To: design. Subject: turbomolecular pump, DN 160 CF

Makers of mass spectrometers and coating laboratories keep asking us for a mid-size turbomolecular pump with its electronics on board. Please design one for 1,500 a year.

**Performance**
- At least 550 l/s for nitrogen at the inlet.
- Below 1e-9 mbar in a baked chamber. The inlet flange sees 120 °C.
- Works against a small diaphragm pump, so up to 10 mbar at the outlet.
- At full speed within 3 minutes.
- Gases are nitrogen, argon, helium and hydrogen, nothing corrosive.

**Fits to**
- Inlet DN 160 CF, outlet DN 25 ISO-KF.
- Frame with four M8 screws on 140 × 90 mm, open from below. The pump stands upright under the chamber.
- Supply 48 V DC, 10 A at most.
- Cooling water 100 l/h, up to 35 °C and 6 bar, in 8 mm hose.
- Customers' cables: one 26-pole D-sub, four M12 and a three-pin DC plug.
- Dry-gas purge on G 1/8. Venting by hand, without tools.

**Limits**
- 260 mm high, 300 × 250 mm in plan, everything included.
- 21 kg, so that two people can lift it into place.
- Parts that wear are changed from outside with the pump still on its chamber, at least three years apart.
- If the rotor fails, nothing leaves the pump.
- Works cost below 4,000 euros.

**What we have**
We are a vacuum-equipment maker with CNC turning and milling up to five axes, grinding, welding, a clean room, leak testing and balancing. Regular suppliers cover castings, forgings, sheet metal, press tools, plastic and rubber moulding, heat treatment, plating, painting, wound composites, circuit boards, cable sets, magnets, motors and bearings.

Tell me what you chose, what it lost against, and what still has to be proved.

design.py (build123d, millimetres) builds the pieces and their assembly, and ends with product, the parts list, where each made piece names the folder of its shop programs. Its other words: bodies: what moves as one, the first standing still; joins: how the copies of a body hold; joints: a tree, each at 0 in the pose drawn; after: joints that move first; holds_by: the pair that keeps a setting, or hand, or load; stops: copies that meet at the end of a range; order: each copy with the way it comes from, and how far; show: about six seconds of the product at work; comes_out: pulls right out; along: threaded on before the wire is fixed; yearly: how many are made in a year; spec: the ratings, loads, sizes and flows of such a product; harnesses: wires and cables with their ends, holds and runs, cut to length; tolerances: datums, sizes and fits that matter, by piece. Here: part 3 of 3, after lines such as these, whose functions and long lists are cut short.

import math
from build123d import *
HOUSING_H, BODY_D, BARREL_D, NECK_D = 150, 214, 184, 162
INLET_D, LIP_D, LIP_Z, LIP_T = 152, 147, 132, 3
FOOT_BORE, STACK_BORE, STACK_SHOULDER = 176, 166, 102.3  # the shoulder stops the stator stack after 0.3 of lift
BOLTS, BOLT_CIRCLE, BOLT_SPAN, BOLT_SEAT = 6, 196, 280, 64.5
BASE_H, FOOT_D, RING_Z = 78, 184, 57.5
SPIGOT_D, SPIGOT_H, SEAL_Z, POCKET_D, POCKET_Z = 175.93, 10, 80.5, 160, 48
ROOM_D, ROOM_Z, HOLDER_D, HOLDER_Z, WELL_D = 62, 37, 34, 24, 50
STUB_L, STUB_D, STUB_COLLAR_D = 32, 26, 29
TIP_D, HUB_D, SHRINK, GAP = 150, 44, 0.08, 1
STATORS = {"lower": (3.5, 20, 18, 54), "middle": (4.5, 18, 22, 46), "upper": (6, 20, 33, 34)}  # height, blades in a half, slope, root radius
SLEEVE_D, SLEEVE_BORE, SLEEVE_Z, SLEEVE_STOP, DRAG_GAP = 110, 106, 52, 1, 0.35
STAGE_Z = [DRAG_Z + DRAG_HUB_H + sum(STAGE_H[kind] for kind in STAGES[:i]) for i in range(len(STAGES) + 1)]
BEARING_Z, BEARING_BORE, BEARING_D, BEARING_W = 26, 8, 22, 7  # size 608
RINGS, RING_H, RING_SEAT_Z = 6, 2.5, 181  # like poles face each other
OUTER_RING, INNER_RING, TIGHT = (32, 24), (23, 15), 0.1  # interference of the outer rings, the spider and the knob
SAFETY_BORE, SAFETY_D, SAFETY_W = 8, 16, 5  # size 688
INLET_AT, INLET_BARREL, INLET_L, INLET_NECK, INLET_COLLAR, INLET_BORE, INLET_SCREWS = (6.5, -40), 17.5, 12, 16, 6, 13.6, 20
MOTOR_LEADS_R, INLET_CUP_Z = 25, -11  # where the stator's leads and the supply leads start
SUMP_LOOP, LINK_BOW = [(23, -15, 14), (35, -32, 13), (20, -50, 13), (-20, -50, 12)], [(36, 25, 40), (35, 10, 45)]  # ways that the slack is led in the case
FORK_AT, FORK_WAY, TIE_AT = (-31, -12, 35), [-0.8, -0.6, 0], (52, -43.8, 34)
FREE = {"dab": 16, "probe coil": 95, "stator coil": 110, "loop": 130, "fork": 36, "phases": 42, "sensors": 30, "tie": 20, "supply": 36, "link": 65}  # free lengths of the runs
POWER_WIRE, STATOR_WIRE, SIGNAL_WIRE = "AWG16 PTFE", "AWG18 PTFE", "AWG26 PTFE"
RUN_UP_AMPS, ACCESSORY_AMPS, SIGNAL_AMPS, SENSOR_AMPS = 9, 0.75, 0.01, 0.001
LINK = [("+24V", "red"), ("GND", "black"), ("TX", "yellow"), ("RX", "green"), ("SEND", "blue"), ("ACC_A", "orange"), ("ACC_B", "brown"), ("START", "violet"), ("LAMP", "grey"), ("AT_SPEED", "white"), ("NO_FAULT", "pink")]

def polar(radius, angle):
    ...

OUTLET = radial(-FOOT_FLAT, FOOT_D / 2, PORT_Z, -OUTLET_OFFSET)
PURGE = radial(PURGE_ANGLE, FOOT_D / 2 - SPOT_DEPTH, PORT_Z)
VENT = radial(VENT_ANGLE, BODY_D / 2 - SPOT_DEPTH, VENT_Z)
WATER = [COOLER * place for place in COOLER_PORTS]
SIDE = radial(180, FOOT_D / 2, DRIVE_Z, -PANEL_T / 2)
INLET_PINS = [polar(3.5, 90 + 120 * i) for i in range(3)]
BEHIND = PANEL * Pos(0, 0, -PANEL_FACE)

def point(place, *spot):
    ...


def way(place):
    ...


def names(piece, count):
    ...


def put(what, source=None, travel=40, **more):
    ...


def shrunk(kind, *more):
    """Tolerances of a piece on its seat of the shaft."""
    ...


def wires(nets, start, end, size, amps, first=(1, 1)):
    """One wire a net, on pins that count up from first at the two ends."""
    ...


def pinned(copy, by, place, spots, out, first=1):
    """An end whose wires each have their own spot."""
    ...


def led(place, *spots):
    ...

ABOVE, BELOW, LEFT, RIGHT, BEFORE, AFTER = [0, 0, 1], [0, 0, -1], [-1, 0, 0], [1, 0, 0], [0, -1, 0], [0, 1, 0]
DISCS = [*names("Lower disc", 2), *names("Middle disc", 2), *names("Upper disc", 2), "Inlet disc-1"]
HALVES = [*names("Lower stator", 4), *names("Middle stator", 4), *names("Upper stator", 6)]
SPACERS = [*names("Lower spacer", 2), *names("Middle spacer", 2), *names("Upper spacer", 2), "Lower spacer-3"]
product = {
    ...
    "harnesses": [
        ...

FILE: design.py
        {"name": "Supply leads", "after": "Power screw-4",  # soldered on the loose panel, with a shrink sleeve on each cup
         "ends": {"inlet": pinned("Power pins-1", "solder", BEHIND * Pos(*INLET_AT, INLET_CUP_Z), INLET_PINS[:2], AFTER),
                  "supply": {"board": "Drive board-1", "ref": "J1", "after": "Panel screw-4"}},
         "holds": {"tie": {"tie": "Case pillar-3", "at": point(SIDE, *TIE_AT), "along": LEFT, "after": "Panel screw-4"}},
         "runs": [["inlet", FREE["tie"], "tie", FREE["supply"], "supply"]],
         "wires": [["VIN", "inlet.1", "supply.2", f"{POWER_WIRE} red", RUN_UP_AMPS], ["GND", "inlet.2", "supply.1", f"{POWER_WIRE} black", RUN_UP_AMPS]]},
        {"name": "Panel link", "after": "Power screw-4",  # pin to pin; the twelfth way is empty
         "ends": {"panel": {"board": "Socket board-1", "ref": "J1"},
                  "drive": {"board": "Drive board-1", "ref": "J3", "after": "Panel screw-4"}},
         "runs": [{"via": ["panel", FREE["link"], *led(SIDE, *LINK_BOW), "drive"], "cover": "braid"}],
         "wires": [*wires(LINK[:2], "drive", "panel", SIGNAL_WIRE, ACCESSORY_AMPS), *wires(LINK[2:], "drive", "panel", SIGNAL_WIRE, SIGNAL_AMPS, (3, 3))]},
    ],
    "order": [
        put("Base-1"), put("Bearing thermistor-1", ABOVE, 65),
        {"group": "cooler", "steps": [
            put("Cooler-1"), put("Cooling tube-1", AFTER, 15), put("Water plug-1", LEFT, 15), put("Water plug-2", RIGHT, 15), *[put([f"Water fitting-{i}", f"Fitting collar-{i}"], BEFORE, 15) for i in (1, 2)]]},
        put("@cooler", BELOW, 25), put(names("Cooler screw", 2), BELOW, 30),
        {"group": "column", "steps": [put("Motor column-1"), put("Motor stator-1", BELOW, 50)]},
        put("@column", ABOVE, 50), put(names("Column screw", 3), ABOVE, 55),
        put("Feedthrough seal-1", LEFT, 10), put(["Feedthrough-1", "Feedthrough pins-1"], LEFT, 20), put(names("Feedthrough screw", 2), LEFT, 15),
        put("Drag stator-1", ABOVE, 40),
        {"group": "rotor", "steps": [
            put("Drag hub-1"), *[put(disc, ABOVE, 10) for disc in DISCS], *[put(copy, ABOVE, 20) for copy in names("Outer magnet", RINGS)], put("Shaft-1", BELOW, 130),
            put("Drag sleeve-1", BELOW, 85), put(["Motor magnet-1", "Magnet sleeve-1"], BELOW, 70),
            put(names("Balance screw", 4)[:2], BELOW, 80), put(names("Balance screw", 4)[2:], ABOVE, 20)]},  # the finished rotor is balanced in these two planes, to 0.4 g mm in each
        put("@rotor", ABOVE, 90),
        {"group": "holder", "steps": [put("Bearing holder-1"), put("Catcher felt-1", ABOVE, 10), put("Oil catcher-1", ABOVE, 10), put("Axial damper-1", BELOW, 20), put("Radial damper-1", BELOW, 20)]},
        put("@holder", BELOW), put(["Bearing inner ring-1", "Bearing outer ring-1"], BELOW), put("Oil nut-1", BELOW), put("Axial damper-2", BELOW), put("Bearing plate-1", BELOW), put(names("Capillary rod", 3), BELOW),
        put(names("Holder screw", 3), BELOW),
        *[step for i, spacer_copy in enumerate(SPACERS) for step in (
            *[put(HALVES[2 * i + k], [*map(round, polar(1, 90 * i + 90 + 180 * k)), 0], 110) for k in (0, 1)], put(spacer_copy, ABOVE, 120))],
        put("Stack spring-1", ABOVE), put("Housing seal-1", ABOVE, 140),
        {"group": "spider", "steps": [
            put("Spider-1"), put("Adjusting nut-1", BELOW, 30), *[put(copy, BELOW, 25) for copy in names("Inner magnet", RINGS)[::-1]], put("Magnet spring-1", BELOW, 10), put("Shim-1", BELOW, 10), put("Circlip-1", BELOW, 10)]},
        {"group": "housing", "steps": [put("Housing-1"), put("@spider", BELOW, 140)]},
        put("@housing", ABOVE, 140), put(names("Housing screw", BOLTS), BELOW, 95),
        put("Safety bearing-1", ABOVE, 25), put("Bearing cap-1", ABOVE, 25), put(names("Cap screw", 2), ABOVE, 35),  # after the adjusting nut is set from the inlet
        {"group": "cartridge", "steps": [put("Bottom cover-1"), put("Cover seal-1", ABOVE, 15), *[put(copy, ABOVE, 20) for copy in ("Oil felt-1", "Oil felt-2", "Wick-1", "Oil felt-3")]]},
        put("@cartridge", BELOW, 25), put(names("Cover screw", 4), BELOW, 20),
        put("Band-1", in_place="wound"),  # laid round once and stuck down
        put("Outlet seal-1", way(OUTLET), 15), put("Outlet stub-1", way(OUTLET), 30), put("Port seal-1", way(PURGE), 20), put("Purge plug-1", way(PURGE), 30), put("Port seal-2", way(VENT), 10),
        {"group": "vent screw", "steps": [put("Vent stem-1"), put("Vent knob-1", way(VENT), 10)]},
        put("@vent screw", way(VENT), 15),
        {"group": "sockets", "steps": [
            put("Socket board-1"), *[put([f"Socket shell-{i}", f"Socket insert-{i}"], BEFORE, 10) for i in range(1, 5)], put(["Remote shell-1", "Remote insert-1"], BEFORE, 10), put("Status lamp-1", BEFORE, 20)]},
        {"group": "panel", "steps": [
            put("Drive panel-1"), put("@sockets", AFTER, 25), put([*names("Socket nut", 4), *names("Jack screw", 2)], BEFORE, 15),
            put(["Power shell-1", "Power insert-1", "Power pins-1"], AFTER, 25), put(names("Power screw", 4), BEFORE, 25)]},
        {"group": "drive", "steps": [
            put("Drive case-1"), put("Harness clip-1", LEFT, 50), put("Clip washer-1", LEFT, 50), put("Clip screw-1", LEFT, 55),
            put(["Thermal pad-1", *names("Board spacer", 4), "Case pillar-1", "Case pillar-3", "Case pillar-4"], LEFT), put("Drive board-1", LEFT), put(names("Board screw", 4), LEFT, 45),
            put("Case pillar-2", LEFT),  # it closes the notch behind the motor harness
            put("@panel", BEFORE, 50), put(names("Panel screw", 4), BEFORE, 30), put("Drive lid-1", LEFT, 10), put(names("Lid screw", 4), LEFT, 15)]},
        put("Motor plug-1", LEFT, 15), put("@drive", LEFT), put(names("Case screw", 4), LEFT, 65),
    ],
    "show": [{"light": True, "seconds": 0.5}, {"move": {"rotor": -1440}, "seconds": 4, "steady": True}, {"move": {"vent": 540}, "seconds": 1}, {"move": {"vent": 0}, "seconds": 1}],
    "tolerances": {
        "Housing": {"datums": [[BODY_D / 2 - 2, 0, 0], [FOOT_BORE / 2, 0, 8]], "features": [
            {"at": [FOOT_BORE / 2, 0, 8], "size": "H7", "ra": 0.8}, {"at": [INLET_D / 2, 0, LIP_Z - 4], "size": "H6", "position": 0.04}]},
        "Base": {"datums": [[BODY_D / 2 - 2, 0, BASE_H], [SPIGOT_D / 2, 0, BASE_H + 8]], "features": [
            {"at": [SPIGOT_D / 2, 0, BASE_H + 8], "size": "h7"}, {"at": [0, HOLDER_D / 2, BEARING_Z + 4], "size": "H7", "position": 0.03}]},
        "Spider": {"datums": [[LIP_D / 2 + 1, 0, 0], [(INLET_D + TIGHT) / 2, 0, -4]], "features": [
            {"at": [(INLET_D + TIGHT) / 2, 0, -4], "size": "h6"}, {"at": [SAFETY_D / 2, 0, -2], "size": "H7", "position": 0.03}]},
        **{f"{kind.title()} disc": shrunk(kind) for kind in STATORS},
        "Drag hub": shrunk("drag", {"at": [(SLEEVE_BORE + SHRINK) / 2, 0, 2], "size": "h6", "position": 0.03}),
        "Inlet disc": shrunk("inlet", {"at": [(OUTER_RING[0] - TIGHT) / 2, 0, RING_SEAT_Z - STAGE_Z[-1] + 5], "size": [-0.013, 0.003], "position": 0.02}),  # K6 keeps the brittle rings tight at speed and 90 C
    },
    "spec": {
        "size": [None, None, BASE_H + HOUSING_H], "grams": 17400, "rpm": 49200, "volts": 48, "watts": 400, "mbar": 5e-10, "range_c": [5, 40],
        "bake_c": 120,  # at the inlet flange only, with the water running
        "vacuum": ["Housing-1", "Base-1"], "meets": ["N2", "Ar", "He", "H2"],
        "wetted": ["Housing-1", "Spider-1", "Adjusting nut-1", *DISCS, *HALVES, *SPACERS, "Drag hub-1", "Drag sleeve-1", "Drag stator-1", "Motor column-1", "Base-1", "Outlet stub-1"],  # the gas's path; it reaches all inside
        "mates": [["Housing-1", "CF160 flange", [0, 0, BASE_H + HOUSING_H], ABOVE], ["Outlet stub-1", "KF25 flange", point(OUTLET, 0, 0, STUB_L), way(OUTLET)], ["Outlet stub-1", "G1/4"], ["Base-1", "G1/8"], ["Base-1", "M8"]],
        "flows": [
            {"of": "nitrogen", "bar": 0.01, "in": [0, 0, BASE_H + HOUSING_H - 3], "out": point(OUTLET, 0, 0, STUB_L - 2)},  # absolute, the most at the outlet
            {"of": "water", "bar": 6, "in": point(WATER[0], 0, 0, 10), "out": point(WATER[1], 0, 0, 10), "bore": 6},
        ],
    },
}
